# Natural pool cleaning robot

**Who and why**
- For owners and caretakers of natural pools, which use no chlorine. Biofilm and silt coat the floor and walls, and hand brushing takes hours.
- The robot scrubs, filters the water and returns it to the pool.

**What it must do**
- Drive itself over floors and walls at 9 m/min or more, and stop before a drop-off.
- Clean a track at least 430 mm wide.
- Press itself against the surface with 100 N. The main brush must keep turning against 8 N m.
- Pump at least 4,000 l/h and hold back particles of 125 µm and up. Algae must not block the filter during a run.
- Store at least 3 litres of dirt, up to 3.5 kg.
- Also serve hand-guided on a pole, for steps. Change over without tools.

**Fits with**
- Our poolside box: 29 V DC, 11 A at most, 130 W mean while cleaning.
- Our 18 m floating cable: 17 mm over its foam, 8 mm bare.
- A 38 mm pool hose, for pumping out.

**Limits**
- 450 mm long, 530 mm wide, 310 mm high with any handle down.
- 10 kg without cable and dirt; one person lifts it out.
- IP68 at 3 m depth, 0 to 40 °C, full sun, grit in the water.

**Business**
- 1,500 a year.
- Production cost: €1,500 at most.
- We are a small pool-equipment maker and assemble by hand with hand tools.
- The tooling budget is €500,000, written off over five years.

# The design

## What the brief asks of the structure

- **Lifting:** 9 kg plus 3.5 kg of dirt is 123 N. I double it for jerks, to 250 N.
- **Clogged filter:** I allow 0.1 bar across the mesh. On a 200 mm circle that is π × 100² × 0.01 = 314 N, and it lifts the lid.
- **Hold-down:** 100 N over a 294 mm brush plate needs only 1.5 kPa of suction. The pump is to supply it by drawing its water from under the brush.
- **Depth:** 3 m of water is 0.3 bar on every seal.

## One machine that comes apart by hand

| Question | Chosen | Alternative | Why it loses |
|---|---|---|---|
| Pole use | Complete pump, filter and brush unit inside a hinged wheeled chassis | One body with built-in wheels | On steps the user would push wheels, gears and corner brushes along |
| Brush and pump | One motor for both | A second motor for the brush | Another motor, driver and shaft seal against the cost aim |
| Brush gearing | Two 45-tooth planets in each of three arms | One 90-tooth planet in each | Three gears 103.5 mm across, 105 mm apart, would shut the water's way |
| Travel | One motor a side, geared to both wheels | A motor in each wheel | Two more motors, cases and seals |
| Filter | Turning disc, wiped from below | Fixed mesh | Algae would stay on it until someone cleaned it |

The chassis halves hinge at the rear and close round the barrel like a collar. Pulling the latch 21 mm frees them to open 50°. A rear pin and the latch pin carry the chassis when the robot is lifted. In work, the base unit stands on four ledges.

## Pump and brush on one shaft

The main motor stands dry in the middle of the barrel, and its housing's nose is cooled by the pumped water. The 12 mm shaft carries the impeller, the sun pinion and a suction disc.

At 800 rpm the blade tips, 59 mm out, run at 4.9 m/s. That gives about 12 kPa at zero flow, above the 10 kPa allowed for the filter. A blocked mesh would put 377 N on the lid and 9.4 N m on the disc's drive, so the controller must slow the pump first. At 4,000 l/h the water passes the riser's narrowest bore, 32.7 mm, at 1.3 m/s.

The ring gear has 198 teeth and the sun 18. With paired planets the plate turns at 1 − 198/18 = −10 to 1, so at 80 rpm against the shaft. The drag of plate and suction disc on the floor therefore partly cancels.

A jammed plate is the gears' worst case. The motor's 3 N m peak puts 3 / 0.0101 / 3 = 99 N on each sun mesh, about 45 MPa at the tooth root. Acetal yields near 65 MPa. An uneven share and the shock of the stopping rotor come on top, so a jam has to be tested.

## What each axis needs and gets

| Axis | Needs | Has |
|---|---|---|
| Main shaft | 0.8 N m for the brush (8 / 10), plus the pump, the suction disc's drag and gear losses | 1.8 N m rated, 3 peak below 500 rpm; 1.0 N m, or 84 W, is left for those three |
| Filter disc | 314 N × 0.25 friction × 0.1 m = 7.9 N m | 8 N m rated, 11 peak, at 5.2 rpm |
| Wheels, each side | 2.9 N m, if the tyres could pass on the full 100 N, plus the corner brush | 3.2 N m rated, 5 peak; the brush's drag has to be measured against the 0.3 N m left |

The travel gears make 60/20 × 110/32 = 10.3 to 1. A 300 rpm motor so turns the 116 mm wheels at 29 rpm, or 10.6 m/min. An idler takes the drive on to the corner brush, whose rim runs 16% faster than the floor passes, so it scrubs.

The drive pinion slides onto a flat under a circlip, and fitting it puts no force on the gearhead's bearing. At the 0.63 N m peak the flat bears 630 / (2.65 × 6.5 × 1.76) = 21 MPa on average.

## A filter that wipes itself

The 110 µm mesh lies under the ribs of a toothed disc, so the flow presses it onto them. A fixed brush sweeps its underside, and a closed sector of the lid stills the water there. Five lugs and a front catch hold the lid, with 52 N each on average; the highest share has to be worked out. A rubber flap keeps the dirt in when the pump stops.

## Materials, and what each process asks

At 1,500 a year, moulds pay. There are 29, and the budget for them comes to €67 a robot over five years. One mould makes all four wheels, and another all six planets.

| Pieces | Material | Process | What it asks of the shape |
|---|---|---|---|
| Canister, lid, chassis halves, side carriers, suction disc, drive cases | ASA, for sun | Injection moulding | Walls near 3 mm, draft, cored bosses |
| Underside cover | Clear PC, for the cameras | Injection moulding | Slides for socket and sill |
| Gears, wheels, brush hubs, volute, brush plate and its carrier, filter disc, latch | Acetal, for sliding in water | Injection moulding | Thin webs; long bores reamed |
| Handle, impeller | PP-GF30, for stiffness | Injection moulding | Open hollows; ribs and blades with draft |
| Dirt container, wiper | PP | Injection moulding | Draft |
| Caps | TPE | Injection moulding | Hollow stems |
| Main shaft, drive flanges | Stainless 316 | Turning | Seal and bearing seats held true |
| Axles, gear pins, hinge pin | Stainless 316 | Cold heading | Plain headed shapes |
| Motor housing, end shield | Aluminium 6061 | Turning | Housing seats bored in one chucking |
| Rotor hub | Free-cutting steel | Turning | Seat and bore in one chucking |
| Board bracket, cable retainer | Aluminium 5052 | Laser, bend | Flat blanks, one bend |
| Gasket, flap; gear cover; centre pad | EPDM; PP; foam | Die cutting | Flat |
| Tyres | Foam | Sawn from tube | Plain ring |

Motors, bearings, seals, strip brushes, roller brushes, springs, cameras and connectors are bought. The control board is a four-layer FR4 board.

## Wires into a dry room

The floating cable is clamped to the handle's right corner. Its bare 8 mm lead enters the canister through a grommet, and a crimped stop and a retainer hold it against pull and push. The control board, cameras and drop-off sensor share one dry room, closed from below by the clear cover. Twin leads reach the travel motors through a 12-pin plug with a hand nut.

At their ratings the main motor takes 6.5 A, the travel motors 1 A each and the filter motor 0.5 A. That is 9 A of the box's 11 A.

## Building and opening it

1. Fit the cable and the filter motor in the canister. Build sensors, board and main motor onto the cover, and screw it in from below.
2. Pin on the handle, then fit impeller, volute, sun pinion and brush unit. The suction disc screws on last and holds the brush unit.
3. Drop in container, wiper and filter disc, and twist on the lid.
4. Build each chassis side with its drive, wheels and carrier. Close both round the base unit, fit hinge pin and latch, and link the two springs across the rear.

For emptying, the lid turns 14° and the disc, wiper and container lift out by hand. The hose fits the riser below.

## Check against the brief

| Target | Verdict |
|---|---|
| 450 × 530 × 310 mm | Met: about 402 × 481 × 281, over the brush tufts and the lowered handle; about 306 high with the taller barrel that the dirt needs, to be confirmed once that is drawn |
| 10 kg | Met: 9.0 kg as drawn, about 9.1 with the taller barrel; the handle is still to be tested at 250 N |
| 9 m/min | Met at rated motor speed: 10.6; on walls to be tested |
| 430 mm track | Missed in part: 480 overall, but an 18 mm band each side, between disc and roller, is swept and not scrubbed. Question to the buyer: will it do if lanes overlap, so that the next pass scrubs these bands, and a second pass 40 mm farther from the wall does so along the edges, though the run takes longer? |
| 100 N, 4,000 l/h | To be tested together, as the suction and the mesh's loss share the pump's 12 kPa |
| 8 N m at the brush | To be tested with the pump running and the suction disc on the floor; 1.0 of the motor's 1.8 N m is left for them |
| 125 µm | Mesh is 110 µm; leakage past the pile seal at the disc's edge to be tested |
| Algae must not block it | To be tested; at a friction of 0.25 the disc drive has almost no margin, so it needs a stronger motor if the test shows more friction |
| 3 litres, 3.5 kg | Missed below the flap, and to be tested: 3.3 litres to the rim, but only about 2.4 below the flap. Barrel, container and standpipe must grow by about 25 mm, as the missing 0.6 litres over some 260 cm² stand 23 mm high, and the handle's pivots must rise as much, or it strikes the lid when swung up. The barrel's taper has to be worked out anew with it, as at 2° the rim would grow 0.9 mm in radius and no longer suit lid and filter disc |
| Drop-off | Missed at slanting edges: one sensor, right of centre, sees the floor about 160 mm ahead of the front wheels' contact; stopping to be tested. Its spot lies 95 mm off the middle and the wheels run some 200 mm out, so a slanting edge can reach a wheel first. A sealed sensor must watch the path of each front wheel; the sensors' places and wiring have to be worked out. Nothing looks back, so the controller must let the robot reverse only over floor that it has just crossed |
| Pole use, no tools | Missed until a pole adapter and a cap for the socket are designed. The changeover itself needs no tools, though the plug must come off before the chassis opens wide, and the handle has slots for the adapter. The socket then lies open under water and needs a tethered sealing cap; a place has to be found where it parks clear of the brush plate turning below it while the plug is in |
| 29 V, 11 A | Met at the motors' ratings: 9 A; the controller holds their peaks to 11 A |
| 130 W mean | To be tested; 8 N m at 80 rpm alone is 67 W at the brush, and all motors at their ratings take 261 W, so the controller must limit the mean |
| Cable, 38 mm hose | Met: a 16 mm clip grips the 17 mm foam, the grommet's bore is 8 mm, and the riser's top is 37.9 mm across |
| IP68 at 3 m; 0 to 40 °C, sun, grit | To be tested; the gears and plain bores run in pool water and will wear, how fast has to be measured; acetal and PP in the sun need UV-stabilised grades |
| €1,500 | Not costed; the shared motor, two travel motors and repeated mouldings serve it, but all parts must be quoted |
| Tooling €500,000 | Not costed; the flat parts need no moulds, and the 29 moulds await quotes |
| Assembly with hand tools | Not shown: screws and snaps suit them, but bearings are pressed in and the mesh is staked hot; fixtures for both have to be worked out |

The model that follows has the lower barrel, a single drop-off sensor, an uncapped socket and no pole adapter. All four must be put right before release; the lanes wait only for the buyer's answer.

design.py (build123d, millimetres) builds the pieces and their assembly, and ends with product, the parts list, where each made piece names the folder of its shop programs. Its other words: bodies: what moves as one, the first standing still; joins: how the copies of a body hold; joints: a tree, each at 0 in the pose drawn; after: joints that move first; holds_by: the pair that keeps a setting, or hand, or load; stops: copies that meet at the end of a range; couples: gears, screws, belts and cables; followers: pushed along until they touch; rolls: how it runs on the floor; springs: their two ends; cables: drawn only; order: each copy with the way it comes from, and how far; show: about six seconds of the product at work; along: threaded on before the wire is fixed; planet: wheels on a carrier; limbs: a latch, tab or flap that bends as part of its piece; yearly: how many are made in a year; spec: the ratings, loads, sizes and flows of such a product; drives: what moves each axis; tools: tool points with their payload. Part 1 of 4:

FILE: design.py
"""Cleaning robot for natural pools: a pump, filter and disc-brush unit, carried in a hinged four-wheel chassis.

x points forward, y to the robot's left, z up; the main shaft stands on the z axis.
"""
import functools
import math

from build123d import *


WALL = 3
DRAFT = 1
PILOT_D = 2.8  # cored hole for a 3.5 tapping screw
CLEAR_D = 3.9
BOSS_D = 7.6

# Canister
SKIRT_Z, FLOOR_Z, RIM_Z = 82, 93, 259.7
CAN_R, CAN_TAPER = 95.4, 2  # at the skirt's edge
SKIRT_BORE_R = 93.1
FRONT = (23, 0)  # centre of the arcs of the bulge, its foot, the hood and the cover
BULGE_R, BULGE_W, BULGE_TOP = 120, 143, 258
FOOT_R, FOOT_W, FOOT_TOP = 129, 168, 113
FOOT_X = FRONT[0] + FOOT_R
FOOT_ANGLE = 57  # the skirt is open this far to each side of the front
CABLE_AT, CABLE_D = (96, -94), 8
DOME_R, DOME_TOP, NECK_R, NECK_TOP = 19, 123, 9, 133.5
GROMMET_Z, GROMMET_TOP, STOP_FLATS, STOP_H = 118, NECK_TOP - 2.5, 13, 6  # squeezed, the grommet fills its room from the shoulder down to the cable stop
RETAINER_Z, RETAINER_T, RETAINER_L, RETAINER_W, RETAINER_PITCH, RETAINER_HOLE_D = GROMMET_Z - STOP_H, 2, 30, 14, 22, CABLE_D + 0.5
FIN_SLOPE, UPPER_FIN_Z, LOWER_FIN_Z = 10, 207, 137.5
PIVOT_X, PIVOT_Z, PIVOT_FACE_Y = 2, 138, 103.6
PIN_D, PIN_L = 8, 32
CARRY_Z = 103  # height of the rear pin and of the latch pin
REAR_PIN_X = -87
LATCH_PIN_D, LATCH_TIP_X = 7, 145
WELL_R, WELL_TOP = 46, 163
DRAIN_AT, DRAIN_D = (-62, 40), 5  # empties the barrel under the dirt container
CHANNEL_ANGLE, CHANNEL_W, BOSS_TOP = -30, 16, 109
RISER_X, RISER_D, RISER_TOP = 70, 38, 222  # takes a 38 mm pool hose
WIPER_SCREW_X, WIPER_POST_D, WIPER_SLIT_L = 123, 7, 12  # the lid's catch passes between this screw and the filter disc
LOCK_Z, LOCK_H, LOCK_W, LOCK_TWIST = 88.8, 3.5, 16, 14  # bayonet of the volute
LOCK_BAND_R, LOCK_BAND_X, LOCK_ENTRY_R = 99.8, (-38, 18), 96.9
REAR_LOCK, FRONT_LOCK, FRONT_LOCK_Z, FRONT_SILL_ANGLE = 90, 270, 83.2, 14  # turns from the left lug; the front one lies lower, on a sill of the cover
LOCK_TURNS = (0, REAR_LOCK, 180)  # these three lock in the skirt
SEAT_Z, SEAT_X = 104, 135  # the base unit stands on four ledges of the chassis: beside the barrel at this height, under the foot at this x

# Lid and filter
RING_R, RING_TOP, CROWN_TOP, GRILLE_Z = 102, 277, 281, 270.2
LID_R, LID_SKIRT_R, LID_SKIRT_Z, LID_EDGE_Z = 119, 111.3, 260, 252
HOOD_R, HOOD_W, HOOD_TOP = 116.5, 136, 276.5
LID_WINDOWS, LID_TWIST, LID_TAB_ANGLE, LID_BAND_END = (46, 132, 228, 292), 14, 74, 43
LUG_R, LUG_Z, LUG_ANGLE = 116.3, 256, 11
RIM_FLANGE_R, REAR_LEDGE = 111, 183  # the flange that carries the lugs, and the lid's fifth ledge, which has no window
CATCH_R, CATCH_ANGLE, CATCH_Z, CATCH_WASHER_D = 112.5, -10, 266.2, 11  # a screw's washer under the hood turns in below a fork on the bulge
BRIM_R, BRIM_T, BAND_TOP, BAND_RIB_ANGLE = 131, 2, 267, -45
GUIDE_R, GUIDE_TOP = (105.6, 108.2), 267  # posts that centre the filter disc until the lid's pin takes over
GRILLE_BOWS = ((-12, (-8, 10), (34, 31), (93, 42)), (-33, (-23, 23), (24, 51), (80, 63)),
               (-54, (-39, 36), (6, 68), (59, 82)), (-76, (-57, 49), (-22, 81), (19, 98)))  # apex, then three places
GRILLE_FIRST, GRILLE_PITCH, GRILLE_BARS, GRILLE_RIB = -80, 27.5, 8, 2.4
FILTER_MODULE, DISC_TEETH, PINION_TEETH, PINION_ANGLE = 1.5, 138, 18, 22
DISC_Z, DISC_H, MESH_Z, MESH_T = 262.1, 7.9, 264, 0.3  # its rim, runner ring and hub slide under the lid
DISC_BORE, DISC_HUB_D, MESH_D, MESH_LAP = 197, 14, 193, 3
STAKE_RIB, STAKE_LIP, STAKE_T = 0.7, (1.5, 2), 0.5  # ribs that are formed hot over the mesh's two edges
PILE_W, PILE_H, PILE_Z, PILE_GAP = 3, 4.2, 259, 5.4  # the strip that seals the disc's rim, 5 high when free, and open by this angle to each side of the wiper's tongue
PINION_HUB = (-3, 11)
FILTER_MOTOR_Z = 251
TUB_WALL, TUB_INSET, TUB_TOP, TUB_NOTCH_TOP = 2.5, WALL + 0.7, 257.7, 200
GRIP_AT, GRIP_Z, TOWER_D = (-18, 0), 229, 20
STANDPIPE_D, STANDPIPE_TOP, FLAP_T, FLAP_REACH, FLAP_ANGLE, FLAP_OPEN = 44.4, 226, 2, 23.5, 55, 28
WIPER_Z = 247.5

# Handle
HANDLE_SLOPE, HANDLE_NOSE_R, HANDLE_IN_Y = 12, 13, 104
HANDLE_SWING = 90 - HANDLE_SLOPE
FLOAT_D, CLIP_D = 17, 16

# Dry room and main motor
GASKET_T, GASKET_SQUEEZED, GASKET_STOP_D, GASKET_BAND = 2, 1.55, 5.9, 4.5  # 40 Shore A
COVER_TOP = FLOOR_Z - GASKET_SQUEEZED
COVER_T = 4
COVER_Z = COVER_TOP - COVER_T
TRAY_Z, TRAY_W, TRAY_R, TRAY_NOTCH_Z = 60, 132, (105, 116), 78
SOCKET_X, SOCKET_Z, SOCKET_HOLE_D, SOCKET_WALL = 102.5, 75.5, 18.2, 3.7
CAMERA_X, CAMERA_Y, MODULE_Z, MODULE_PITCH = 116, 32, 71, 16
SENSOR_R, SENSOR_ANGLE, SENSOR_DIP, SENSOR_PITCH = 96, -33, 45, 13  # about FRONT; it looks square through the sloping window, past the brush plate's rim
BRACKET_X, BRACKET_T, BRACKET_SCREWS = 100, 2, ((115, 0), (127, 0))
BOARD_W, BOARD_H, BOARD_T, BOARD_Z, BOARD_HOLES = 108, 70, 1.6, 134, (98, 60)
STANDOFF_L = 6
BOARD_X = BRACKET_X + STANDOFF_L  # the plugs and the bends of their leads lie between the board and the bulge's front
MOTOR_R, MOTOR_TOP, MOTOR_FLOOR, NOSE_D, NOSE_Z = 41, 149, 101.5, 30, 74
MOTOR_SCREW_R, SHIELD_SCREW_R, WIRE_HOLE_D, WIRE_HOLE_Z = 21, 38, 7.5, 105.5
MOTOR_SCREWS, MOTOR_SCREW_DEPTH, SHIELD_SCREW_DEPTH = (45, 135, 225, 315), 8, 9
MOTOR_RING_D, MOTOR_RING_CORD = 56, 2.5
MOTOR_GROOVE_D, MOTOR_GROOVE_W, MOTOR_GROOVE_H = MOTOR_RING_D + MOTOR_RING_CORD, 3.4, 1.9
STATOR_D, STATOR_BORE, STATOR_Z, STACK_H, WINDING_H = 70, 51, 113, 28, 5
STATOR_SEAT_D, WINDING_ROOM_D = STATOR_D + 0.06, STATOR_D - 2.4
ROTOR_BORE, AIR_GAP = 40, 0.6
BEARING_D, BEARING_W, LOWER_BEARING_Z, UPPER_BEARING_Z = 28, 8, 92, MOTOR_TOP - 2  # 6001
BEARING_SEAT_D = BEARING_D + 0.02  # H7: the lower outer ring is bonded in it, the upper one floats under a wave washer
PRELOAD_OD, PRELOAD_ID, PRELOAD_T, PRELOAD_HIGH = 27.6, 23, 0.3, 1.4
SHIELD_T, SHIELD_TOP, SHIELD_SEAT_TOP, SHIELD_BORE, SHIELD_BOSS_D = 3.5, MOTOR_TOP + 9.5, UPPER_BEARING_Z + BEARING_W + PRELOAD_HIGH, 22, 36
SEAL_D, SEAL_W = 22, 7
SHAFT_D, COLLAR_D, JOURNAL_D, SHAFT_FLAT = 12, 16, 10, 5
SHAFT_END, SHAFT_SHOULDER, JOURNAL_END, FLAT_TOP, RELIEF_D, RELIEF_W = 14, 22.7, 35.4, 72.5, 6.2, 2
SHIM_D, SHIM_T = 16, 1  # keeps sun pinion and impeller up, and seats the brush plate's bearing
HUB_D, HUB_BORE, HUB_LEVELS = ROTOR_BORE - 0.03, COLLAR_D - 0.04, (STATOR_Z - 4, STATOR_Z - 2, STATOR_Z + STACK_H + 2)
HUB_LAND, HUB_RELIEF_D = 12, COLLAR_D + 0.2
IMPELLER_R, IMPELLER_TOP, IMPELLER_BLADES, IMPELLER_FLAT_L, CUP_D = 60, 79, 7, 8, NOSE_D + 2.4

# Brush unit: a sun, three pairs of planets and the volute's fixed ring turn the plate at 1 - 198 / 18 = -10 to 1
PLANET_MODULE, SUN_TEETH, PLANET_TEETH = 1.125, 18, 45
RING_TEETH = SUN_TEETH + 4 * PLANET_TEETH
INNER_R = PLANET_MODULE * (SUN_TEETH + PLANET_TEETH) / 2
OUTER_R = INNER_R + PLANET_MODULE * PLANET_TEETH
ARMS = (0, 120, 240)
GEAR_Z, GEAR_H = 35.5, 8
VOLUTE_Z, VOLUTE_FOOT_Z, VOLUTE_FOOT_R, BELL_R, INLET_R, INLET_Z = 45.5, 35.7, 116, 75.5, 36, 57
PLATE_R, PLATE_BORE_R, PLATE_Z, PLATE_TOP = 147, 74, 31.5, 34.5
CARRIER_Z, CARRIER_WALL, ARM_END_R, ARM_MID_R, ARM_ROOT_R = 24.5, 2.2, 31, 29.4, 27
GEAR_COVER_Z, GEAR_COVER_T, GEAR_COVER_SCREW_R = 44.3, 2, 22  # carrier, cover and the plate's inner rim shut the gears off from the water that the pump draws
SUN_STEP, SUN_NECK_D, SUN_FLANGE_D, SUN_FLANGE_Z = 0.7, 23, 30, (47.3, 49.3)
HUB_BEARING_D, HUB_BEARING_W, HUB_LIP_D, HUB_LIP_T = 26, 12, 22, 2  # double-row 3000; the lip under it takes the floor's push
HUB_BEARING_Z = JOURNAL_END - SHIM_T - HUB_BEARING_W
INSERT_D, INSERT_L, INSERT_FLANGE_D, INSERT_FLANGE_T = 10, 8, 13, 1.2  # its flange clamps that bearing's inner ring
GEAR_PIN_D, GEAR_PIN_TAIL, PIN_HEAD_D, PIN_HEAD_H, SMALL_HUB_D = 6, 5, 9.6, 1.5, 12
BACK_W, BACK_H, GROOVE_H, GROOVE_RIB, GROOVE_GRIP = 4, 5, 3, 1.8, 0.25  # flexible strip brush and its groove
INNER_STRIPS = ((94, 24, 74), (111, 45, 60), (129, 72, 52))  # radius, first angle, span
OUTER_STRIP, OUTER_HEEL = (141, -23.5, 47), 2  # its back is wider by this heel, on the inner side
TAB_PITCH, TAB_ANGLE, TAB_T = 20, 4, 2
SWEPT_R = 165
SUCTION_R, SUCTION_Z, SUCTION_TOP, SUCTION_STRIP, BRISTLE_L = 69, 11.5, 23.5, (64.5, 1, 88), 17
PAD_R, PAD_T = 60, 6

# Chassis
EDGE_Z, SIDE_IN_Y, SIDE_Y, SEAM_Y, SIDE_DRAFT = 22, 156.2, 160, 176.5, 0.6
DECK_Z = 110
DECK_X = (150, 114, 71, 30, -5, -53, -107, -146)
DECK_MIDDLE = (107.5, 109.6, 110, 110, 110, 110, 110, 110)
DECK_EDGE = (106, 112.5, 119.5, 124.5, 127, 129, 129, 125)
# y, front wall at the top, at the gusset, gusset's height, rear wall, share of the edge's height ahead of and behind the handle
HULL_ROWS = ((-12, 176, 179, 26, -159.6, 0, 0), (66, 176, 179, 26, -163.5, 0, 0), (108, 171, 176.5, 35, -166, 0.42, 0),
             (118, 169.5, 175.8, 37, -166.5, 0.55, 0.45), (130, 168, 175, 40, -167, 0.72, 0.5), (138, 167, 174, 41.5, -167.5, 0.83, 1),
             (SIDE_Y + 2, 163, 172, 46, -169, 1, 1), (SEAM_Y, 163, 172, 46, -169, 1, 1))
LIP_X, ARCH_Y, ARCH_Z, REAR_ARCH_Z = 182.5, 64, 45, 35
LEDGE_W, LEDGE_H, LEDGE_Y, LEDGE_WINDOWS = 7, 9, (14, 148), (24, 57, 90)  # the hollow ledge along the rear wall's lower edge
CHEEK_R = 46.5
OPENING_GAP = 0.7
HINGE_X, HINGE_D, KNUCKLE_D, HINGE_Z, HINGE_OPEN = -168, 6, 14, (42, 74, 106), 50
HINGE_SEAT_D, HINGE_BORE, HINGE_WEB = HINGE_D - 0.1, HINGE_D + 0.1, 5.5
POST_X, EYE_X, LATCH_X, LATCH_TRAVEL, LATCH_FLATS, LATCH_PLATE_Z = (171.5, 180), (155.5, 164.5), 180.2, 21, 4.6, (94, 130)
LATCH_HEAD_X, LATCH_BED_Z, LATCH_TOOTH = POST_X[0] - 0.2 - LATCH_TRAVEL, FOOT_TOP - 1.2, 0.8
KEEPER_D, KEEPER_L, KEEPER_AT = 3, 14, (sum(POST_X) / 2, CARRY_Z + 3.9)  # shuts the keyhole over the latch and ends its travel
SPRING_X, SPRING_Z, ANCHOR_Y, LINK_Y = -148, 44, 146, 58
SPRING_D, SPRING_WIRE = 14, 1.8
LINK_D, LINK_BEND, LINK_EYE = 1.5, 2.5, 14
LEAD_D, LEAD_CLIP_AT, LEAD_CLIP_Z = 5.5, (-58, 104), 97
CARRIER_SCREWS = ((-88, 115), (-40, 115), (56, 111), (115, 102))
SCREW_CAP_D, SCREW_WELL_D, SCREW_SEAT_Y, CARRIER_BOSS_Y = 11.5, 7.4, 174.5, 172

# Travel gearing, module 1: 20 on 60 and 32 on 110 make 10.3 to 1
WHEEL_R, RIM_R, FLANGE_R, WHEEL_W, SPOKES, SPOKE_W = 58, 51, 55, 50, 5, 21
FRONT_AXLE, REAR_AXLE, BRUSH_AXLE = (6, WHEEL_R), (-136, WHEEL_R), (151, 50)
MID_AXLE = ((FRONT_AXLE[0] + REAR_AXLE[0]) / 2, WHEEL_R)
WHEEL_TEETH, MID_TEETH, BIG_TEETH, DRIVE_TEETH, IDLER_TEETH, BRUSH_TEETH = 110, 32, 60, 20, 50, 82
DRIVE_ANGLE = 151
AXLE_D, AXLE_Y, AXLE_HEAD_D, AXLE_HEAD_H, SLOT_W, SLOT_H = 10, 162.5, 13.6, 3, 2, 1.5
STUD_D, STUD_L, STUD_PLAIN = 6, 18, 4.5
THRUST_D, THRUST_T = 18, 1.6  # ISO 7093 M6, under each axle's shoulder
WHEEL_JOURNAL, GEAR_JOURNAL, AXLE_BORE = 47, 10.5, AXLE_D + 0.2
MESH_Y, TOOTH_W, END_PLAY = 170, 6, 0.3
HUB_Z = AXLE_Y + END_PLAY - MESH_Y  # where every hub ends, seen from the teeth
BRUSH_R, CORE_D, CORE_BORE, CORE_Y, CORE_L, TUFT_ROWS = 50, 52, 37, 176.8, 58, 24
WHEEL_CAP_D, BRUSH_CAP_D = 21, 39
GEAR_HUB_D, BIG_GEAR_Z = 15.5, HUB_Z + 0.4
CORE_WEB, CORE_SCREW_R = 2.5, 13
PANEL_Y, PANEL_T, GUARD_Y, BRUSH_GUARD_Y, GUARD_FLOOR_Z = 182, 2.8, 218, 233, 14
GUARD_R, BRUSH_GUARD_R, GUARD_DRAFT = 65.5, 55.5, 2.5  # outside, at the root
SWEEPER = ((60, 168), (91, 230))
SKIRT_X, SKIRT_Y, SKIRT_BACK_Z = (-146, 50), 162.5, 18
FLANGE_D, FLANGE_T, SPIGOT_D, SPIGOT_L, PILOT_BOSS_D, PILOT_BOSS_L = 60, 4, 40, 6.5, 37, 2.5
FLANGE_RIM, FLANGE_TOP, SPIGOT_FIT, CASE_GROOVE_D, CASE_GROOVE_Z = FLANGE_D - 1, SPIGOT_L + FLANGE_T + PILOT_BOSS_L, SPIGOT_D - 0.1, 36.9, (1.8, 4.5)
DRIVE_SEAL_D, DRIVE_SEAL_Z = 16, 4.5
CASE_L, CASE_SCREW_R, CASE_SCREWS = 88, 25.5, (90, 210, 330)
GLAND_SEAL_D, GLAND_SEAL_T, GLAND_SEAL_SQUEEZED = 16, 1.5, 1.2  # between the M12 gland's hexagon and the case
DRIVE_MOTOR = dict(d=36, gear=33, can=36, shaft=8, flat=7, reach=27, cut=10, boss=22, boss_h=2.5, pcd=28, deep=7)
DRIVE_PINION_W, DRIVE_PINION_PLAY = TOOTH_W + 0.5, 0.1  # it slides onto the shaft's flat, between the flat's shoulder and a circlip
CIRCLIP_T, CIRCLIP_BACK, CIRCLIP_LUG_H, CIRCLIP_LUG_W, CIRCLIP_GAP, CIRCLIP_HOLE_D = 0.8, 1.5, 3.2, 2.4, 1.8, 1.2  # DIN 471 8 x 0.8
CIRCLIP_GROOVE_D, CIRCLIP_GROOVE_W = 7.6, 0.9  # DIN 471
CIRCLIP_TOP = DRIVE_MOTOR["reach"] - DRIVE_MOTOR["cut"] + DRIVE_PINION_W + END_PLAY + CIRCLIP_T  # the groove's outer wall, from the motor's face
FILTER_MOTOR = dict(d=28, gear=33, can=38, shaft=6, flat=5.25, flats=2, reach=22, cut=14, boss=16, boss_h=2, pcd=22, deep=5)
SEAL_WASHER_T = 1


def tan(angle):
    return math.tan(math.radians(angle))


def polar(r, angle, about=(0, 0)):
    return about[0] + r * math.cos(math.radians(angle)), about[1] + r * math.sin(math.radians(angle))


def bearing_of(a, b):
    return math.degrees(math.atan2(b[1] - a[1], b[0] - a[0]))


def can_r(z):
    """The canister's outer radius at a height."""
    return CAN_R + (z - SKIRT_Z) * tan(CAN_TAPER)


def seat_y(z):
    """The inner face of the chassis' side wall at a height."""
    return round(SIDE_IN_Y + (130 - z) * tan(SIDE_DRAFT), 2)


def third_axle(a, b, to_a, to_b):
    """The centre below the line from a to b that lies at these distances from both."""
    span = math.dist(a, b)
    return polar(to_a, bearing_of(a, b) - math.degrees(math.acos((to_a ** 2 + span ** 2 - to_b ** 2) / (2 * to_a * span))), a)


IDLER_AXLE = third_axle(FRONT_AXLE, BRUSH_AXLE, (WHEEL_TEETH + IDLER_TEETH) / 2, (IDLER_TEETH + BRUSH_TEETH) / 2)
DRIVE_AXLE = polar((BIG_TEETH + DRIVE_TEETH) / 2, DRIVE_ANGLE, MID_AXLE)
AXLES = (REAR_AXLE, FRONT_AXLE, BRUSH_AXLE, MID_AXLE, IDLER_AXLE)
DRIVE_SEAT_Y = seat_y(DRIVE_AXLE[1] + FLANGE_D / 2)
DRIVE_FACE_Y = DRIVE_SEAT_Y - FLANGE_T - SPIGOT_L
PINION_AT = polar(FILTER_MODULE * (DISC_TEETH + PINION_TEETH) / 2, PINION_ANGLE)
CATCH_AT = polar(CATCH_R, CATCH_ANGLE)
FILTER_SCREWS = [polar(FILTER_MOTOR["pcd"] / 2, PINION_ANGLE + a, PINION_AT) for a in (90, 270)]
FOOT_SCREWS = [*(polar(FOOT_R - 6.5, 15 * k - 37.5, FRONT) for k in range(6)), (84, FOOT_W / 2 - 6.5), (73, 6.5 - FOOT_W / 2), (CABLE_AT[0], CABLE_AT[1] - 13)]
FLOOR_SCREWS = [*(polar(49, 27 + 39 * k) for k in range(8)), polar(56, -16), polar(65, -42), *(polar(86, a) for a in (13, 30, 46, -14, -45))]
MODULE_SCREWS = [(x, y + s * MODULE_PITCH / 2) for x, y in ((CAMERA_X, CAMERA_Y), (CAMERA_X, -CAMERA_Y)) for s in (-1, 1)]
SENSOR_AT = polar(SENSOR_R, SENSOR_ANGLE, FRONT)
SENSOR_SCREWS = [polar(SENSOR_PITCH / 2, SENSOR_ANGLE + a, SENSOR_AT) for a in (-90, 90)]
RETAINER_SCREWS = [polar(RETAINER_PITCH / 2, a, CABLE_AT) for a in (0, 180)]
FLAP_SCREW = polar(FLAP_REACH, FLAP_ANGLE, (RISER_X, 0))
GEAR_COVER_SCREWS = [polar(GEAR_COVER_SCREW_R, a + 60) for a in ARMS]
TRAY_SIDE_Y = TRAY_W / 2 + 0.2


# Sketches


class via(tuple):
    """A place that an arc passes between its two neighbours in an outline."""


def outline(*points):
    """A face through corners (x, y), or (x, y, radius) where one is rounded."""
    edges, loop = [], [*points, points[0]]
    for k, p in enumerate(points):
        if isinstance(p, via):
            edges.append(Edge.make_three_point_arc(loop[k - 1][:2], tuple(p), loop[k + 1][:2]))
        elif not isinstance(loop[k + 1], via):
            edges.append(Edge.make_line(p[:2], loop[k + 1][:2]))
    face = Face(Wire(edges))
    for x, y, r in (p for p in points if len(p) == 3):
        face = face.fillet_2d(r, [min(face.vertices(), key=lambda v: math.hypot(v.X - x, v.Y - y))])
    return face


def profile(*points):
    """An outline (radius, z), to be turned about z."""
    return Plane.XZ * outline(*points)


def disc(d, at=(0, 0)):
    return Face(Wire.make_circle(d / 2, Plane((*at, 0))))


def domed(r, rim, top):
    """The middle of a sphere's arc from the axis at top to the radius r at rim."""
    sphere = (r * r + (top - rim) ** 2) / (2 * (top - rim))
    return via((r / 2, top - sphere + math.sqrt(sphere * sphere - r * r / 4)))


def rect(x0, x1, y0, y1, r=0):
    return outline(*((x, y, r) if r else (x, y) for x, y in ((x0, y0), (x1, y0), (x1, y1), (x0, y1))))


def sector(r0, r1, a0, a1, at=(0, 0)):
    mid = (a0 + a1) / 2
    return outline(polar(r0, a0, at), polar(r1, a0, at), via(polar(r1, mid, at)), polar(r1, a1, at), polar(r0, a1, at), via(polar(r0, mid, at)))


def bar(a, b, w):
    """A straight band of width w."""
    angle = bearing_of(a, b)
    return outline(polar(w / 2, angle - 90, a), polar(w / 2, angle - 90, b), polar(w / 2, angle + 90, b), polar(w / 2, angle + 90, a))


def slot(a, b, w):
    angle = bearing_of(a, b)
    return outline(polar(w / 2, angle - 90, a), polar(w / 2, angle - 90, b), via(polar(w / 2, angle, b)),
                   polar(w / 2, angle + 90, b), polar(w / 2, angle + 90, a), via(polar(w / 2, angle + 180, a)))


def bow(a, b, c, w):
    """A band of width w along the arc through three places."""
    centre = tuple(Edge.make_three_point_arc(a, b, c).arc_center)[:2]
    r = math.dist(centre, a)
    (a0, b0, c0), (a1, b1, c1) = ([polar(r + s * w / 2, bearing_of(centre, p), centre) for p in (a, b, c)] for s in (-1, 1))
    return outline(a0, via(b0), c0, c1, via(b1), a1)


def d_bore(d, flat):
    """A circle with a flat toward +x, that far from its centre."""
    half = math.sqrt(d * d / 4 - flat * flat)
    return outline((flat, half), via((-d / 2, 0)), (flat, -half))


def hexagon(flats, at=(0, 0)):
    return outline(*(polar(flats / math.sqrt(3), a, at) for a in range(0, 360, 60)))


def teeth(module, count, backlash=0.15, tip=1.0, root=1.25):
    """A 20 degree involute gear with a tooth on +x; each tooth is thinner by backlash, in modules."""
    pitch = module * count / 2
    base = pitch * math.cos(math.radians(20))

    def unrolled(r):
        angle = math.acos(min(base / r, 1))
        return math.tan(angle) - angle

    def half(r):
        return math.degrees((math.pi / 2 - backlash) / count + unrolled(pitch) - unrolled(r))

    low, high, points = pitch - root * module, pitch + tip * module, []
    start = max(low, base)
    mid = (start + high) / 2
    for k in range(count):
        a = k * 360 / count
        points += [polar(low, a - half(start)), via(polar(mid, a - half(mid))), polar(high, a - half(high)),
                   polar(high, a + half(high)), via(polar(mid, a + half(mid))), polar(low, a + half(start))]
    return outline(*points)


# Solids


def slab(face, z0, z1, draft=0.0):
    """A sketch drawn out from z0 to z1, which narrows on the way by the draft angle."""
    solid = Solid.extrude(face.face().moved(Location((0, 0, z0))), (0, 0, z1 - z0))
    if not draft:
        return solid
    sides = [f for f in solid.faces() if abs(f.normal_at().Z) < 0.5]
    return solid.draft(sides, Plane((0, 0, z0), z_dir=(0, 0, z1 - z0)), draft)


def across(face, y0, y1, draft=0.0):
    """The same for a sketch (x, z), drawn out along y."""
    return Plane.XZ * slab(face, -y0, -y1, draft)


def along(face, x0, x1, draft=0.0):
    """The same for a sketch (y, z), drawn out along x."""
    return Plane.YZ * slab(face, x0, x1, draft)


def peg(d, at, z0, z1, draft=0.0):
    return slab(disc(d, at), z0, z1, draft)


def block(x0, x1, y0, y1, z0, z1, draft=0.0):
    return slab(rect(x0, x1, y0, y1), z0, z1, draft)


def pilot(at, mouth, end):
    """A cored hole for a tapping screw."""
    return peg(PILOT_D, at, mouth, end, 0.5)


def bore(d, z0, z1, at=(0, 0), lead=1.0):
    """A through hole with a lead-in at both ends."""
    r = d / 2
    return Pos(at) * Solid.revolve(profile((0, z0), (r + lead / 2, z0), (r, z0 + lead), (r, z1 - lead), (r + lead / 2, z1), (0, z1)), 360, Axis.Z)


def rounded_top(solid, r):
    return solid.fillet(r, solid.faces().sort_by(Axis.Z)[-1].edges())


def turned(shape, angle):
    return shape.rotate(Axis.Z, angle)


def both_sides(*shapes):
    return [*shapes, *(s.mirror(Plane.XZ) for s in shapes)]


def heights(shape, z):
    """The edges that lie flat at a height."""
    return shape.edges().filter_by(lambda e: all(abs((e @ t).Z - z) < 0.01 for t in (0, 0.3, 1)))


# Base unit


def front_arc(radius, width, corner, inset):
    """Three places of an outline: the arc about FRONT, between two rounded corners."""
    r, w, corner = radius - inset, width / 2 - inset, max(corner - inset, 2)
    x = FRONT[0] + math.sqrt(r * r - w * w)
    return (x, -w, corner), via((FRONT[0] + r, 0)), (x, w, corner)


def bulge_plan(inset=0.0):
    w = BULGE_W / 2 - inset
    return outline((30, -w), *front_arc(BULGE_R, BULGE_W, 13, inset), (30, w))


def foot_plan(inset=0.0):
    w = FOOT_W / 2 - inset
    return outline((45, 13 - w), (71, -w), *front_arc(FOOT_R, FOOT_W, 12, inset), (71, w), (45, w - 13))


def dome_plan(r):
    rear, front = polar(r, 181.5, CABLE_AT), polar(r, -1.5, CABLE_AT)
    return outline(polar(36, 91.5, rear), rear, via(polar(r, 270, CABLE_AT)), front, polar(36, 88.5, front))


def can_cone(inset, z0, z1):
    return Solid.make_cone(can_r(z0) - inset, can_r(z1) - inset, z1 - z0, Plane.XY.offset(z0))


def fin(plan, z):
    """A fin that rises to the rear and thins to both sides."""
    blade = along(outline((-120, -0.7), (0, -1.9), (120, -0.7), (120, 0.7), (0, 1.9), (-120, 0.7)), -140, 140)
    return slab(plan, z - 40, z + 40) & blade.moved(Location((0, 0, z), (0, FIN_SLOPE, 0)))


def dry_room(grow=0.0):
    """The room in the bulge, the foot and the cable dome."""
    low, wall = FLOOR_Z - 1, WALL - grow
    return [slab(bulge_plan(wall), low, BULGE_TOP - wall, CAN_TAPER), slab(foot_plan(wall), low, FOOT_TOP - wall, 1.5),
            rounded_top(slab(dome_plan(DOME_R - wall), low, DOME_TOP - wall, 1.5), 4 + grow)]


def well_room(grow=0.0):
    """The motor's well, the channel for its leads and the riser's bore."""
    low = FLOOR_Z - 1
    return [peg(2 * (WELL_R - WALL + grow), (0, 0), low, WELL_TOP - WALL + grow, DRAFT),
            slab(bar(polar(30, CHANNEL_ANGLE), polar(104, CHANNEL_ANGLE), CHANNEL_W + 2 * grow), low, BOSS_TOP - 2.5 + grow, DRAFT),
            peg(RISER_D - 2.8 + 2 * grow, (RISER_X, 0), low, RISER_TOP, 0.55)]


def rear_boss_hollows(grow=0.0):
    """They core the rear pin's boss from below and from behind, to both sides of the volute's wall."""
    half, top = PIN_D / 2 + 0.5 + grow, FLOOR_Z + WALL + grow
    return [block(REAR_PIN_X - 3 - grow, REAR_PIN_X + grow, -half, half, FLOOR_Z - 0.1, top, DRAFT), along(rect(-half - 1, half + 1, FLOOR_Z - 1, top + 0.5), -100, grow - SKIRT_BORE_R, DRAFT)]


def seat_plan(grow=0.0):
    """The lug beside the barrel; its front slants the way the chassis swings."""
    return outline((-8 - grow, 94), (12.5 + 1.2 * grow, 94), (7 + 0.6 * grow, 103 + grow), (-8 - grow, 103 + grow))


def latch_tooth(grow=0.0):
    """It drops into a notch of the latch's bed, and has a ramp to both sides."""
    tip = LATCH_BED_Z - LATCH_TOOTH - grow
    return outline((LATCH_HEAD_X - 3.5 - grow, LATCH_BED_Z + 0.5), (LATCH_HEAD_X - 2.1, tip), (LATCH_HEAD_X - 1 + grow, LATCH_BED_Z + 0.5))


@functools.cache
def make_canister():
    upper = outline((108, -66), (108, 66), via((72, 94)), (20, 110), via((-107, 0)), (20, -110), via((72, -94)))
    upper -= [rect(14, 26, 104, 115), rect(14, 26, -115, -104)]
    lower = outline((76, -60), (110, 60), (110, 69), via((72, 93)), (17, 108), (17, 101), via((-104, 0)), (17, -101), (17, -108), via((50, -101)), (76, -91))
    nose = PIVOT_X + HANDLE_NOSE_R - 0.05
    stop = across(rect(nose, nose + 9, PIVOT_Z - 6, PIVOT_Z + 11), 93, 111, 0.5) & slab(outline((nose - 1, 93), (nose + 8.5, 93), (nose + 3, 111), (nose - 1, 111)), 120, 160)
    stop -= [across(rect(nose + WALL, nose + 10, z, z + 1.8), 92, 112, -0.5) for z in (PIVOT_Z - 1.5, PIVOT_Z + 4.7)]  # cored between three gussets
    seat = slab(seat_plan(), SEAT_Z, DECK_Z) & along(outline((94, SEAT_Z + 0.05), (102, SEAT_Z + 0.1), (103, SEAT_Z + 1), (103, DECK_Z - 0.1), (94, DECK_Z)), -20, 20)
    seat -= across(rect(-5.5, 5.5, SEAT_Z + 2.3, DECK_Z - 2.1), 93, 104, -0.5)  # cored
    with BuildPart() as canister:
        add([slab(bulge_plan(), FLOOR_Z, BULGE_TOP, CAN_TAPER), rounded_top(slab(foot_plan(), FLOOR_Z, FOOT_TOP, 1.5), 4)])
        add([rounded_top(slab(dome_plan(DOME_R), FLOOR_Z, DOME_TOP, 1.5), 7), rounded_top(slab(dome_plan(NECK_R), DOME_TOP - 2, NECK_TOP, 2), 1)])
        add([fin(upper, UPPER_FIN_Z), fin(lower, LOWER_FIN_Z)])
        add(dry_room(), mode=Mode.SUBTRACT)
        # bosses for the cover's screws, the cable's retainer, the latch pin, the wiper's screw and the filter motor
        add([peg(BOSS_D + 2.6, p, FOOT_TOP - 2.5, FLOOR_Z, DRAFT) for p in FOOT_SCREWS[:-1]])
        add(peg(BOSS_D + 2.6, FOOT_SCREWS[-1], DOME_TOP - 2, FLOOR_Z, 0.6) & dry_room(1.5)[-1])
        add(slab(hexagon(STOP_FLATS + 4, CABLE_AT) + slot(*RETAINER_SCREWS, 6.6) + bar(*(polar(DOME_R - 1.8, a, CABLE_AT) for a in (0, 180)), WALL), DOME_TOP - 2.8, RETAINER_Z, 0.5) & dry_room(1.5)[-1])
        add(block(LATCH_TIP_X - 3.5, FOOT_X - 2, -6.2, 6.2, FOOT_TOP - 2.5, CARRY_Z - 6, DRAFT))
        add([peg(BOSS_D, (WIPER_SCREW_X, 0), BULGE_TOP - 1, BULGE_TOP - 8, DRAFT), peg(WIPER_POST_D + 0.1, (WIPER_SCREW_X, 0), BULGE_TOP - 1, DISC_Z, 0.5)])
        add([peg(21, PINION_AT, BULGE_TOP - 1, FILTER_MOTOR_Z, DRAFT), slab(slot(*FILTER_SCREWS, BOSS_D), BULGE_TOP - 1, FILTER_MOTOR_Z, DRAFT)])
        # barrel, lugs for the lid and the chassis, pivots and stops for the handle
        add([can_cone(0, SKIRT_Z, LUG_Z), peg(2 * can_r(LUG_Z), (0, 0), LUG_Z, PILE_Z, DRAFT)])
        add([slab(sector(RING_R, LUG_R, a + (LID_TWIST - LUG_ANGLE) / 2, a + (LID_TWIST + LUG_ANGLE) / 2), LUG_Z, RIM_Z, DRAFT) for a in (*LID_WINDOWS, REAR_LEDGE)])
        add([rim_flange(), catch_fork()])
        add([turned(disc_guide(), a + LID_TWIST / 2) for a in LID_WINDOWS])
        band = peg(2 * LOCK_BAND_R, (0, 0), SKIRT_Z, LOCK_Z + 0.7, DRAFT) & across(rect(*LOCK_BAND_X, SKIRT_Z, LOCK_Z + 0.7), 80, 101, 0.5)
        add([turned(band, a) for a in LOCK_TURNS])  # bridges the entry of each bayonet slot, so that the sill is held at both ends
        add(both_sides(across(disc(17, (PIVOT_X, PIVOT_Z)), 94, PIVOT_FACE_Y, DRAFT), stop, seat))
        add([can_cone(WALL, FLOOR_Z + WALL, RIM_Z + 1), peg(2 * SKIRT_BORE_R, (0, 0), SKIRT_Z, FLOOR_Z, DRAFT)], mode=Mode.SUBTRACT)
        add(slab(sector(80, 110, -FOOT_ANGLE, FOOT_ANGLE), SKIRT_Z - 1, FLOOR_Z), mode=Mode.SUBTRACT)
        # motor well, lead channel, riser and the bosses that the dirt container stands on
        low = FLOOR_Z + 1
        channel = slab(bar(polar(30, CHANNEL_ANGLE), polar(100, CHANNEL_ANGLE), CHANNEL_W + 5), low, BOSS_TOP, DRAFT)
        rear_boss = block(-100, REAR_PIN_X + 2.5, -6.5, 6.5, low, BOSS_TOP, DRAFT)
        add([peg(2 * WELL_R, (0, 0), low, WELL_TOP, DRAFT), peg(RISER_D + 2.4, (RISER_X, 0), low, RISER_TOP, 0.55)])
        add([s & can_cone(WALL / 2, FLOOR_Z, RIM_Z) for s in (channel, rear_boss)])
        add([peg(BOSS_D + 0.4, p, low, BOSS_TOP, DRAFT) for p in FLOOR_SCREWS])
        add([*well_room(), *rear_boss_hollows()], mode=Mode.SUBTRACT)
        # holes and notches
        add([*(pilot(p, FLOOR_Z, FOOT_TOP - WALL) for p in FOOT_SCREWS[:-1]), *(pilot(p, FLOOR_Z, FLOOR_Z + 13.5) for p in FLOOR_SCREWS), pilot(FOOT_SCREWS[-1], FLOOR_Z, DOME_TOP - 4)], mode=Mode.SUBTRACT)
        add([slab(hexagon(STOP_FLATS + 0.3, CABLE_AT), RETAINER_Z, GROMMET_Z, 0.5), *(pilot(p, RETAINER_Z, RETAINER_Z + 8.5) for p in RETAINER_SCREWS),
             peg(DRAIN_D, DRAIN_AT, FLOOR_Z - 1, FLOOR_Z + WALL + 1)], mode=Mode.SUBTRACT)
        add([peg(12, CABLE_AT, GROMMET_Z - 1, GROMMET_TOP), peg(CABLE_D + 0.4, CABLE_AT, DOME_TOP, NECK_TOP + 1),
             block(CABLE_AT[0] - 5.8, CABLE_AT[0] + 5.8, CABLE_AT[1] + 8.5, -BULGE_W / 2 + 1, DOME_TOP - 4, NECK_TOP - WALL, DRAFT)], mode=Mode.SUBTRACT)
        add([peg(FILTER_MOTOR["boss"] + 0.2, PINION_AT, FILTER_MOTOR_Z - 1, FILTER_MOTOR_Z + 2.3), peg(12, PINION_AT, FILTER_MOTOR_Z, RIM_Z),
             *(peg(3.2, p, FILTER_MOTOR_Z - 1, RIM_Z) for p in FILTER_SCREWS), pilot((WIPER_SCREW_X, 0), DISC_Z, DISC_Z - 9.7),
             block(90, 110, -9.3, 9.3, BULGE_TOP, RIM_Z + 1, -DRAFT)], mode=Mode.SUBTRACT)
        add(pin_holes(), mode=Mode.SUBTRACT)
        add([block(FOOT_X - 8, FOOT_X + 1, -9, 9, LATCH_BED_Z, FOOT_TOP + 1), across(latch_tooth(0.2), -3.5, 3.5)], mode=Mode.SUBTRACT)  # bed of the latch's head
        add([turned(cut, a) for a in LOCK_TURNS for cut in (lock_slot(ramp=a != REAR_LOCK), lock_entry(), sill_hollow())], mode=Mode.SUBTRACT)
    return canister.part


def disc_guide():
    (r0, r1), low = GUIDE_R, RIM_Z - 1
    section = outline((r0, low), (r1, low), (r1 - 0.1, GUIDE_TOP - 1), (r1 - 0.5, GUIDE_TOP), (r1 - 1.2, GUIDE_TOP), (r0 + 0.06, GUIDE_TOP - 3))
    return across(section, -5, 5) & block(r0 - 1, r1 + 1, -4, 4, low, GUIDE_TOP + 1, DRAFT)


def rim_flange():
    section = profile((99.5, LUG_Z - 0.6), (RIM_FLANGE_R, LUG_Z), (RIM_FLANGE_R - 0.1, PILE_Z), (99.5, PILE_Z))
    return Solid.revolve(section, 360, Axis.Z) - slab(bulge_plan(7), LUG_Z - 1, RIM_Z, -DRAFT)


def catch_room(grow=0.0):
    """Under the fork's prongs, which have a lead-in for the lid's washer."""
    y, top, low = CATCH_AT[1], CATCH_Z + 0.1 + grow, BULGE_TOP - grow
    back, tip = y - CATCH_WASHER_D / 2 - 0.5 - grow, y + 8.5
    return along(outline((back, low), (tip, low), (tip, top + 1.8), (y + 3.5, top), (back, top)), 90, 2 * FOOT_X)


def catch_fork():
    """It stands on the bulge beside the wiper, clear of the disc's teeth and of the hood as it turns, and holds the lid's front down."""
    (x, y), low, top = CATCH_AT, BULGE_TOP - 1, CATCH_Z + 0.1 + WALL
    back = y - CATCH_WASHER_D / 2 - 0.5 - WALL
    gussets = [along(outline((back + 1, low), (back + 1, top - 0.5), (back, top - 0.5), (back - 8, low)), x + u - 2, x + u + 2) & block(x + u - 1.1, x + u + 1.1, back - 9, back + 2, low, top, DRAFT) for u in (-5, 5)]
    notch = slot(CATCH_AT, polar(15, CATCH_ANGLE + 90, CATCH_AT), BOSS_D + 0.8)
    fork = block(x - 12, x + 11, back, y + 8, low, top, DRAFT) + gussets
    return fork - [catch_room(), peg(2 * GUIDE_R[0], (0, 0), low - 1, top + 1, -DRAFT), slab(notch, CATCH_Z - 1, top + 1, -DRAFT)]


def pin_holes():
    return [*both_sides(across(disc(PIN_D - 0.1, (PIVOT_X, PIVOT_Z)), 90, PIVOT_FACE_Y + 1)),
            along(disc(PIN_D - 0.1, (0, CARRY_Z)), REAR_PIN_X, -105), along(disc(LATCH_PIN_D + 0.2, (0, CARRY_Z)), LATCH_TIP_X - 1, FOOT_X + 1)]


def lock_slot(ramp):
    """Window in the skirt; at the sides its sill has a ramp, behind which the volute's lug stays."""
    end, low, top = LOCK_W / 2 + 0.3, LOCK_Z - 0.1, LOCK_Z + LOCK_H + 0.5
    sill = [(-13.5, low), (-end - 1, low + 0.7), (-end, low)] if ramp else []
    return across(outline((end, low), (end, top), (-34, top), (-34, low), *sill), 80, 102)


def sill_hollow(grow=0.0):
    """It cores the sill and its band from below."""
    return slab(sector(95.4 - grow, 97.4 + grow, 81.5 - grow, 96.5 + grow), SKIRT_Z - 0.1, LOCK_Z - 2.8 + grow, DRAFT)


def lock_entry(grow=0.0):
    """The channel in which the lug rises to the window."""
    return slab(sector(90, LOCK_ENTRY_R + grow, 84 + LOCK_TWIST - grow, 96 + LOCK_TWIST + grow), SKIRT_Z - 0.1, LOCK_Z, 0.5)


def hood_plan(inset=0.0):
    w = HOOD_W / 2 - inset
    return outline((60, -w), *front_arc(HOOD_R, HOOD_W, 10, inset), (60, w))


def grille():
    """Bows and slanted bars under a low crown, with a shut wedge over the wiper."""
    top, r = CROWN_TOP + 0.5, RING_R - 1.4
    apex, near, mid, far = GRILLE_BOWS[0]
    shut = outline((apex, 0), near, via(mid), far, (130, 0), (far[0], -far[1]), via((mid[0], -mid[1])), (near[0], -near[1]))
    with BuildPart() as ribs:
        for x, near, mid, far in GRILLE_BOWS:
            lap = polar(1, bearing_of(mid, near), near)
            add([slab(bow((near[0], -near[1]), (x, 0), near, GRILLE_RIB), GRILLE_Z, top, 2), *both_sides(slab(bow(lap, mid, far, GRILLE_RIB - 0.1), GRILLE_Z, top, 2))])
        for x in (GRILLE_FIRST + k * GRILLE_PITCH for k in range(GRILLE_BARS)):
            rib = slab(bar((x, 0), polar(190, 135, (x, 0)), GRILLE_RIB - 0.2), GRILLE_Z, top, 2)
            add(both_sides(rib - slab(shut, GRILLE_Z - 1, top + 1) if x > apex else rib))
        add([block(-RING_R, RING_R, -1.4, 1.4, GRILLE_Z, top, 2), slab(shut, GRILLE_Z, GRILLE_Z + 2.2)])
        revolve(profile((0, GRILLE_Z - 1), (r, GRILLE_Z - 1), (r, RING_TOP - 0.3), (60, CROWN_TOP - 1.5), (25, CROWN_TOP), (0, CROWN_TOP)), Axis.Z, mode=Mode.INTERSECT)
    return ribs.part


def brim_plan(s, inner):
    """The brim that runs from a tab out into the hood; the right one is notched for the cable."""
    notch = [polar(BRIM_R, 50), polar(LID_R + 1.5, 47), polar(LID_R + 1.5, 43)] if s < 0 else []
    edge = [polar(LID_R + 4, LID_TAB_ANGLE), via(polar(BRIM_R - 3, 63)), *notch, polar(BRIM_R, 37), polar(BRIM_R + 1, 28.5)]
    plan = outline(*edge, polar(inner + 4, 31), polar(inner, 35.5), via(polar(inner, 55)), polar(inner, LID_TAB_ANGLE))
    return plan if s > 0 else plan.mirror(Plane.XZ)


def rear_ledge():
    """It has a lead-in at the end that goes in first."""
    top = LUG_Z - 0.1
    lead = along(outline((-2, top - 1.25), (6, top + 0.25), (-2, top + 0.25)), LID_SKIRT_R, LID_R)
    return turned(slab(sector(LID_SKIRT_R + 0.7, LID_R - 1.5, -0.5, LID_TWIST + 0.5), top - WALL, top) - lead, REAR_LEDGE)

@functools.cache
def make_lid():
    top, skirt, band = CROWN_TOP + 0.5, LID_SKIRT_R, LID_R - 2.5
    with BuildPart() as lid:
        add(rounded_top(slab(hood_plan(), LID_SKIRT_Z, HOOD_TOP, 2), 5))
        revolve(profile((90, LID_SKIRT_Z), (skirt, LID_SKIRT_Z), (skirt - 0.4, 272, 2.5), (RING_R, 275.5), (RING_R - 0.1, RING_TOP), (90, RING_TOP)), Axis.Z)
        # outer band, tied to the skirt between the bayonet's windows
        revolve(profile((band + 0.2, LID_EDGE_Z), (LID_R + 0.2, LID_EDGE_Z), (LID_R - 0.2, LID_SKIRT_Z + 2.5, 1), (band - 0.1, LID_SKIRT_Z + 2.5)), Axis.Z)
        for a, b in zip(LID_WINDOWS, LID_WINDOWS[1:]):
            add(slab(sector(skirt - 1, band + 1, max(a + LID_TWIST + 1, LID_TAB_ANGLE - 1), b - LID_TWIST), LID_SKIRT_Z, LID_SKIRT_Z + 2.5))
        # ahead of the tabs it stands higher, carries a brim and runs into the hood, so that the front ledges hang between two supports
        cut_back = LID_WINDOWS[-1] + LID_TWIST + 1 - 360
        add(both_sides(slab(sector(band - 0.1, LID_R - 0.1, 33, LID_TAB_ANGLE), LID_SKIRT_Z + 1, BAND_TOP, DRAFT)))
        add([slab(sector(skirt - 1, band + 1, *ends), LID_SKIRT_Z, LID_SKIRT_Z + 2.5) for ends in ((cut_back, -33), (33, LID_BAND_END + 1))])
        add([slab(brim_plan(s, band + 1), LID_SKIRT_Z, LID_SKIRT_Z + BRIM_T) for s in (1, -1)])
        add(both_sides(slab(sector(band + 1, LID_R + 0.25, 42, LID_TAB_ANGLE), LID_EDGE_Z, LID_SKIRT_Z + 1, -0.6)))
        add(turned(block(skirt - 1, LID_R + 0.8, -0.8, 0.8, LID_SKIRT_Z + 1, BAND_TOP + 1, DRAFT), BAND_RIB_ANGLE))
        for a in LID_WINDOWS:
            add(slab(sector(skirt + 1.5, band + 0.2, a - 0.8, a + LID_TWIST + 0.8), LUG_Z - 3.1, BAND_TOP + 1, -0.5), mode=Mode.SUBTRACT)
            add(slab(sector(skirt + 0.7, band + 1, a - 0.5, a + LID_TWIST + 0.5), LUG_Z - 3.1, LUG_Z - 0.1))  # ledge under the lug
            add(slab(sector(skirt + 0.7, band + 1, a + LID_TWIST - 1.3, a + LID_TWIST + 0.5), LUG_Z - 1, LID_SKIRT_Z - 1))  # stop
        catch = along(outline((-0.7, LUG_Z - 1), (2.9, LUG_Z - 1), (2.9, LUG_Z - 0.1), (1.1, LUG_Z + 0.7), (-0.7, LUG_Z - 0.1)), skirt + 1, band + 0.8)
        add([turned(catch, a) for a in LID_WINDOWS[::2]])  # ramps behind two of the lugs
        add(slab(sector(105, 125, cut_back, LID_BAND_END), LID_EDGE_Z - 1, LID_SKIRT_Z), mode=Mode.SUBTRACT)
        tab = outline((106, 273), (109.5, 271), (110, LID_SKIRT_Z + 0.5), (band + 1, LID_SKIRT_Z + 0.5), (band + 1, LID_EDGE_Z), (123, LID_EDGE_Z), (122.5, 274.5, 1.5), (106, 274.5))
        add(both_sides(turned(across(tab, -2, 2) & block(100, 130, -1.5, 1.5, LID_EDGE_Z, RING_TOP, 0.6), LID_TAB_ANGLE)))
        inside = (RING_R - 2.8, GRILLE_Z)
        revolve(profile((0, LID_SKIRT_Z - 1), (skirt - 2.4, LID_SKIRT_Z - 1), (skirt - 2.8, GRILLE_Z), (RING_R + 0.5, 273), (RING_R + 0.2, GRILLE_Z), inside,
                        (inside[0] + 0.3, top), (0, top)), Axis.Z, mode=Mode.SUBTRACT)
        add(rounded_top(slab(hood_plan(2.5), LID_SKIRT_Z - 1, HOOD_TOP - 2.5, 2), 2.5) - peg(2 * RING_R + 0.6, (0, 0), LID_EDGE_Z, top), mode=Mode.SUBTRACT)
        # the rear ledge, and the boss of the front catch with its rib from the ring to the hood's front
        roof = HOOD_TOP - 1
        rib = slab(bar(polar(RING_R - 1, CATCH_ANGLE), polar(FOOT_X, CATCH_ANGLE), 2), roof, GRILLE_Z + 0.3, 0.5) & rounded_top(slab(hood_plan(1), LID_SKIRT_Z, roof, 2), 4)
        add([rear_ledge(), rib, peg(BOSS_D, CATCH_AT, roof, CATCH_Z, 0.5)])
        add(pilot(CATCH_AT, CATCH_Z, CATCH_Z + 9.2), mode=Mode.SUBTRACT)
        add(grille())
        add([peg(8.1, (0, 0), GRILLE_Z + 1, DISC_Z + 3, 0.5), peg(7.9, (0, 0), DISC_Z + 3, DISC_Z + 0.5, 25)])  # the filter disc turns on this pin
        add(peg(3.4, (0, 0), DISC_Z, GRILLE_Z, DRAFT), mode=Mode.SUBTRACT)
        add(slab(outline(polar(104, -50), polar(109, -52.5), polar(109, -47.5)), 272.9, 275.4))  # mark for lining the lid up
    return lid.part


def make_filter_mesh():
    with BuildPart() as mesh:
        extrude(disc(MESH_D - 0.4) - disc(DISC_HUB_D + 0.4), MESH_T, dir=(0, 0, 1))
    return mesh.part


MESH_SEAT, STAKE_Z = MESH_Z + MESH_T - DISC_Z, MESH_Z - STAKE_T - DISC_Z


@functools.cache
def filter_disc_moulding():
    with BuildPart() as filter_disc:
        extrude(teeth(FILTER_MODULE, DISC_TEETH, 0.25), DISC_H, dir=(0, 0, 1))
        add([peg(DISC_BORE, (0, 0), MESH_SEAT + 2, DISC_H + 1, -DRAFT), peg(MESH_D, (0, 0), MESH_SEAT, -1, -DRAFT), peg(MESH_D - 2 * MESH_LAP, (0, 0), 0, DISC_H)], mode=Mode.SUBTRACT)
        add(slab(disc(DISC_BORE - 0.4) - disc(MESH_D + 2 * STAKE_RIB), STAKE_Z, -1, -DRAFT), mode=Mode.SUBTRACT)
        add([turned(block(6, 99.5, -1.5, 1.5, MESH_SEAT, DISC_H - 0.5, 2), a) for a in range(0, 360, 45)])
        add(slab(disc(113) - disc(107), MESH_SEAT, DISC_H, 2))  # runner ring
        add([peg(DISC_HUB_D, (0, 0), MESH_SEAT, z, DRAFT) for z in (0, DISC_H)] + [peg(DISC_HUB_D + 2 * MESH_LAP, (0, 0), MESH_SEAT, MESH_SEAT + 2)])
        add(bore(8.3, 0, DISC_H, lead=1.5), mode=Mode.SUBTRACT)
    return filter_disc.part


def make_filter_disc():
    """Once the frame has shrunk, the mesh is stretched over its ledges and heat-staked."""
    hub, rim = STAKE_LIP
    with BuildPart() as filter_disc:
        add(filter_disc_moulding())
        add(slab(disc(MESH_D + 3) - disc(DISC_HUB_D - 2 * STAKE_RIB), -1, STAKE_Z), mode=Mode.SUBTRACT)
        add([slab(lip, STAKE_Z, STAKE_Z + STAKE_T) for lip in (disc(DISC_HUB_D + 2 * hub) - disc(DISC_HUB_D - 1), disc(MESH_D + 1) - disc(MESH_D - 2 * rim))])
    return filter_disc.part


def make_rim_seal():
    outer = can_r(LUG_Z)
    with BuildPart() as seal:
        extrude(sector(outer - PILE_W, outer, PILE_GAP, 360 - PILE_GAP), PILE_H, dir=(0, 0, 1))
    return seal.part


def rim_bore(module, count):
    return module * (count - 2.5) - 4.4


def spur(module, count, width, hub_d, hub, hole, web=2.5, backlash=0.15):
    """A moulded gear: toothed rim, a web on the lower face, and a hub from hub[0] to hub[1]."""
    rim_d = rim_bore(module, count)
    with BuildPart() as gear:
        extrude(teeth(module, count, backlash), width, dir=(0, 0, 1))
        add(peg(rim_d, (0, 0), width, web, 2), mode=Mode.SUBTRACT)
        add([peg(hub_d, (0, 0), web / 2, z, DRAFT) for z in hub if z])
        add(hole, mode=Mode.SUBTRACT)
    return gear.part


def make_filter_pinion():
    shaft, flat = FILTER_MOTOR["shaft"], FILTER_MOTOR["flat"] - FILTER_MOTOR["shaft"] / 2
    with BuildPart() as pinion:
        add(spur(FILTER_MODULE, PINION_TEETH, DISC_H, SMALL_HUB_D, PINION_HUB, slab(disc(shaft - 0.08) & rect(-flat, flat, -shaft, shaft), *PINION_HUB), backlash=0.25))
    return pinion.part


def tub_room(grow=0.0):
    """What the dirt container leaves free for the motor well and the riser, and the hollow of the tower that carries its grip."""
    low, r = BOSS_TOP - 1, RISER_D / 2 + 3.8 + grow
    notch = outline((115, r), (RISER_X, r), via((RISER_X - r, 0)), (RISER_X, -r), (115, -r))
    return [peg(2 * (WELL_R + 1 + grow), (0, 0), low, WELL_TOP + 1 + grow, DRAFT), slab(notch, low, TUB_NOTCH_TOP + grow, DRAFT),
            block(35, 60, -11 - grow, 11 + grow, low, WELL_TOP + 1 + grow, DRAFT), peg(TOWER_D + 2 * grow, GRIP_AT, WELL_TOP, GRIP_Z - TUB_WALL + grow, DRAFT)]


def standpipe_bore(grow=0.0):
    return peg(RISER_D + 1.7 + 2 * grow, (RISER_X, 0), TUB_NOTCH_TOP - 1, STANDPIPE_TOP, 0.5)


def flap_boss_hollow(grow=0.0):
    return peg(3.4 + 2 * grow, FLAP_SCREW, TUB_NOTCH_TOP - 1, STANDPIPE_TOP - 14 + grow, 0.5)


def make_dirt_container():
    with BuildPart() as inside:
        add(can_cone(TUB_INSET + TUB_WALL, BOSS_TOP + TUB_WALL, TUB_TOP + 1))
        fillet(heights(inside.part, BOSS_TOP + TUB_WALL), 2)
        add(tub_room(TUB_WALL), mode=Mode.SUBTRACT)
    with BuildPart() as container:  # holds 3.3 litres behind the flap on its standpipe
        add(can_cone(TUB_INSET, BOSS_TOP, TUB_TOP))
        fillet(heights(container.part, BOSS_TOP), 4)
        for room in (inside.part, *tub_room()):
            add(room, mode=Mode.SUBTRACT)
        add([peg(d, at, TUB_NOTCH_TOP + 1, STANDPIPE_TOP, 0.5) for d, at in ((STANDPIPE_D, (RISER_X, 0)), (BOSS_D, FLAP_SCREW))])
        add([standpipe_bore(), flap_boss_hollow(), pilot(FLAP_SCREW, STANDPIPE_TOP, STANDPIPE_TOP - 12), peg(5.3, GRIP_AT, GRIP_Z - TUB_WALL - 1, GRIP_Z + 1)], mode=Mode.SUBTRACT)
    return container.part


def flap_plan():
    return (disc(STANDPIPE_D) + slot((0, 0), (FLAP_REACH, 0), 10) - disc(CLEAR_D, (FLAP_REACH, 0))).face()


def make_riser_flap():
    with BuildPart() as flap:  # keeps the catch from running back when the pump stops
        extrude(flap_plan(), FLAP_T, dir=(0, 0, 1))
    return flap.part


def make_cable_retainer():
    reach = (RETAINER_L - RETAINER_W) / 2
    with BuildPart() as retainer:
        extrude(slot((-reach, 0), (reach, 0), RETAINER_W), RETAINER_T, dir=(0, 0, 1))
        add([peg(RETAINER_HOLE_D, (0, 0), 0, RETAINER_T), *(peg(CLEAR_D, (s * RETAINER_PITCH / 2, 0), 0, RETAINER_T) for s in (-1, 1))], mode=Mode.SUBTRACT)
    return retainer.part


WIPER_STRIP, WIPER_BACK_X, WIPER_END_X = (12, 88), 93.3, WIPER_SCREW_X + 7
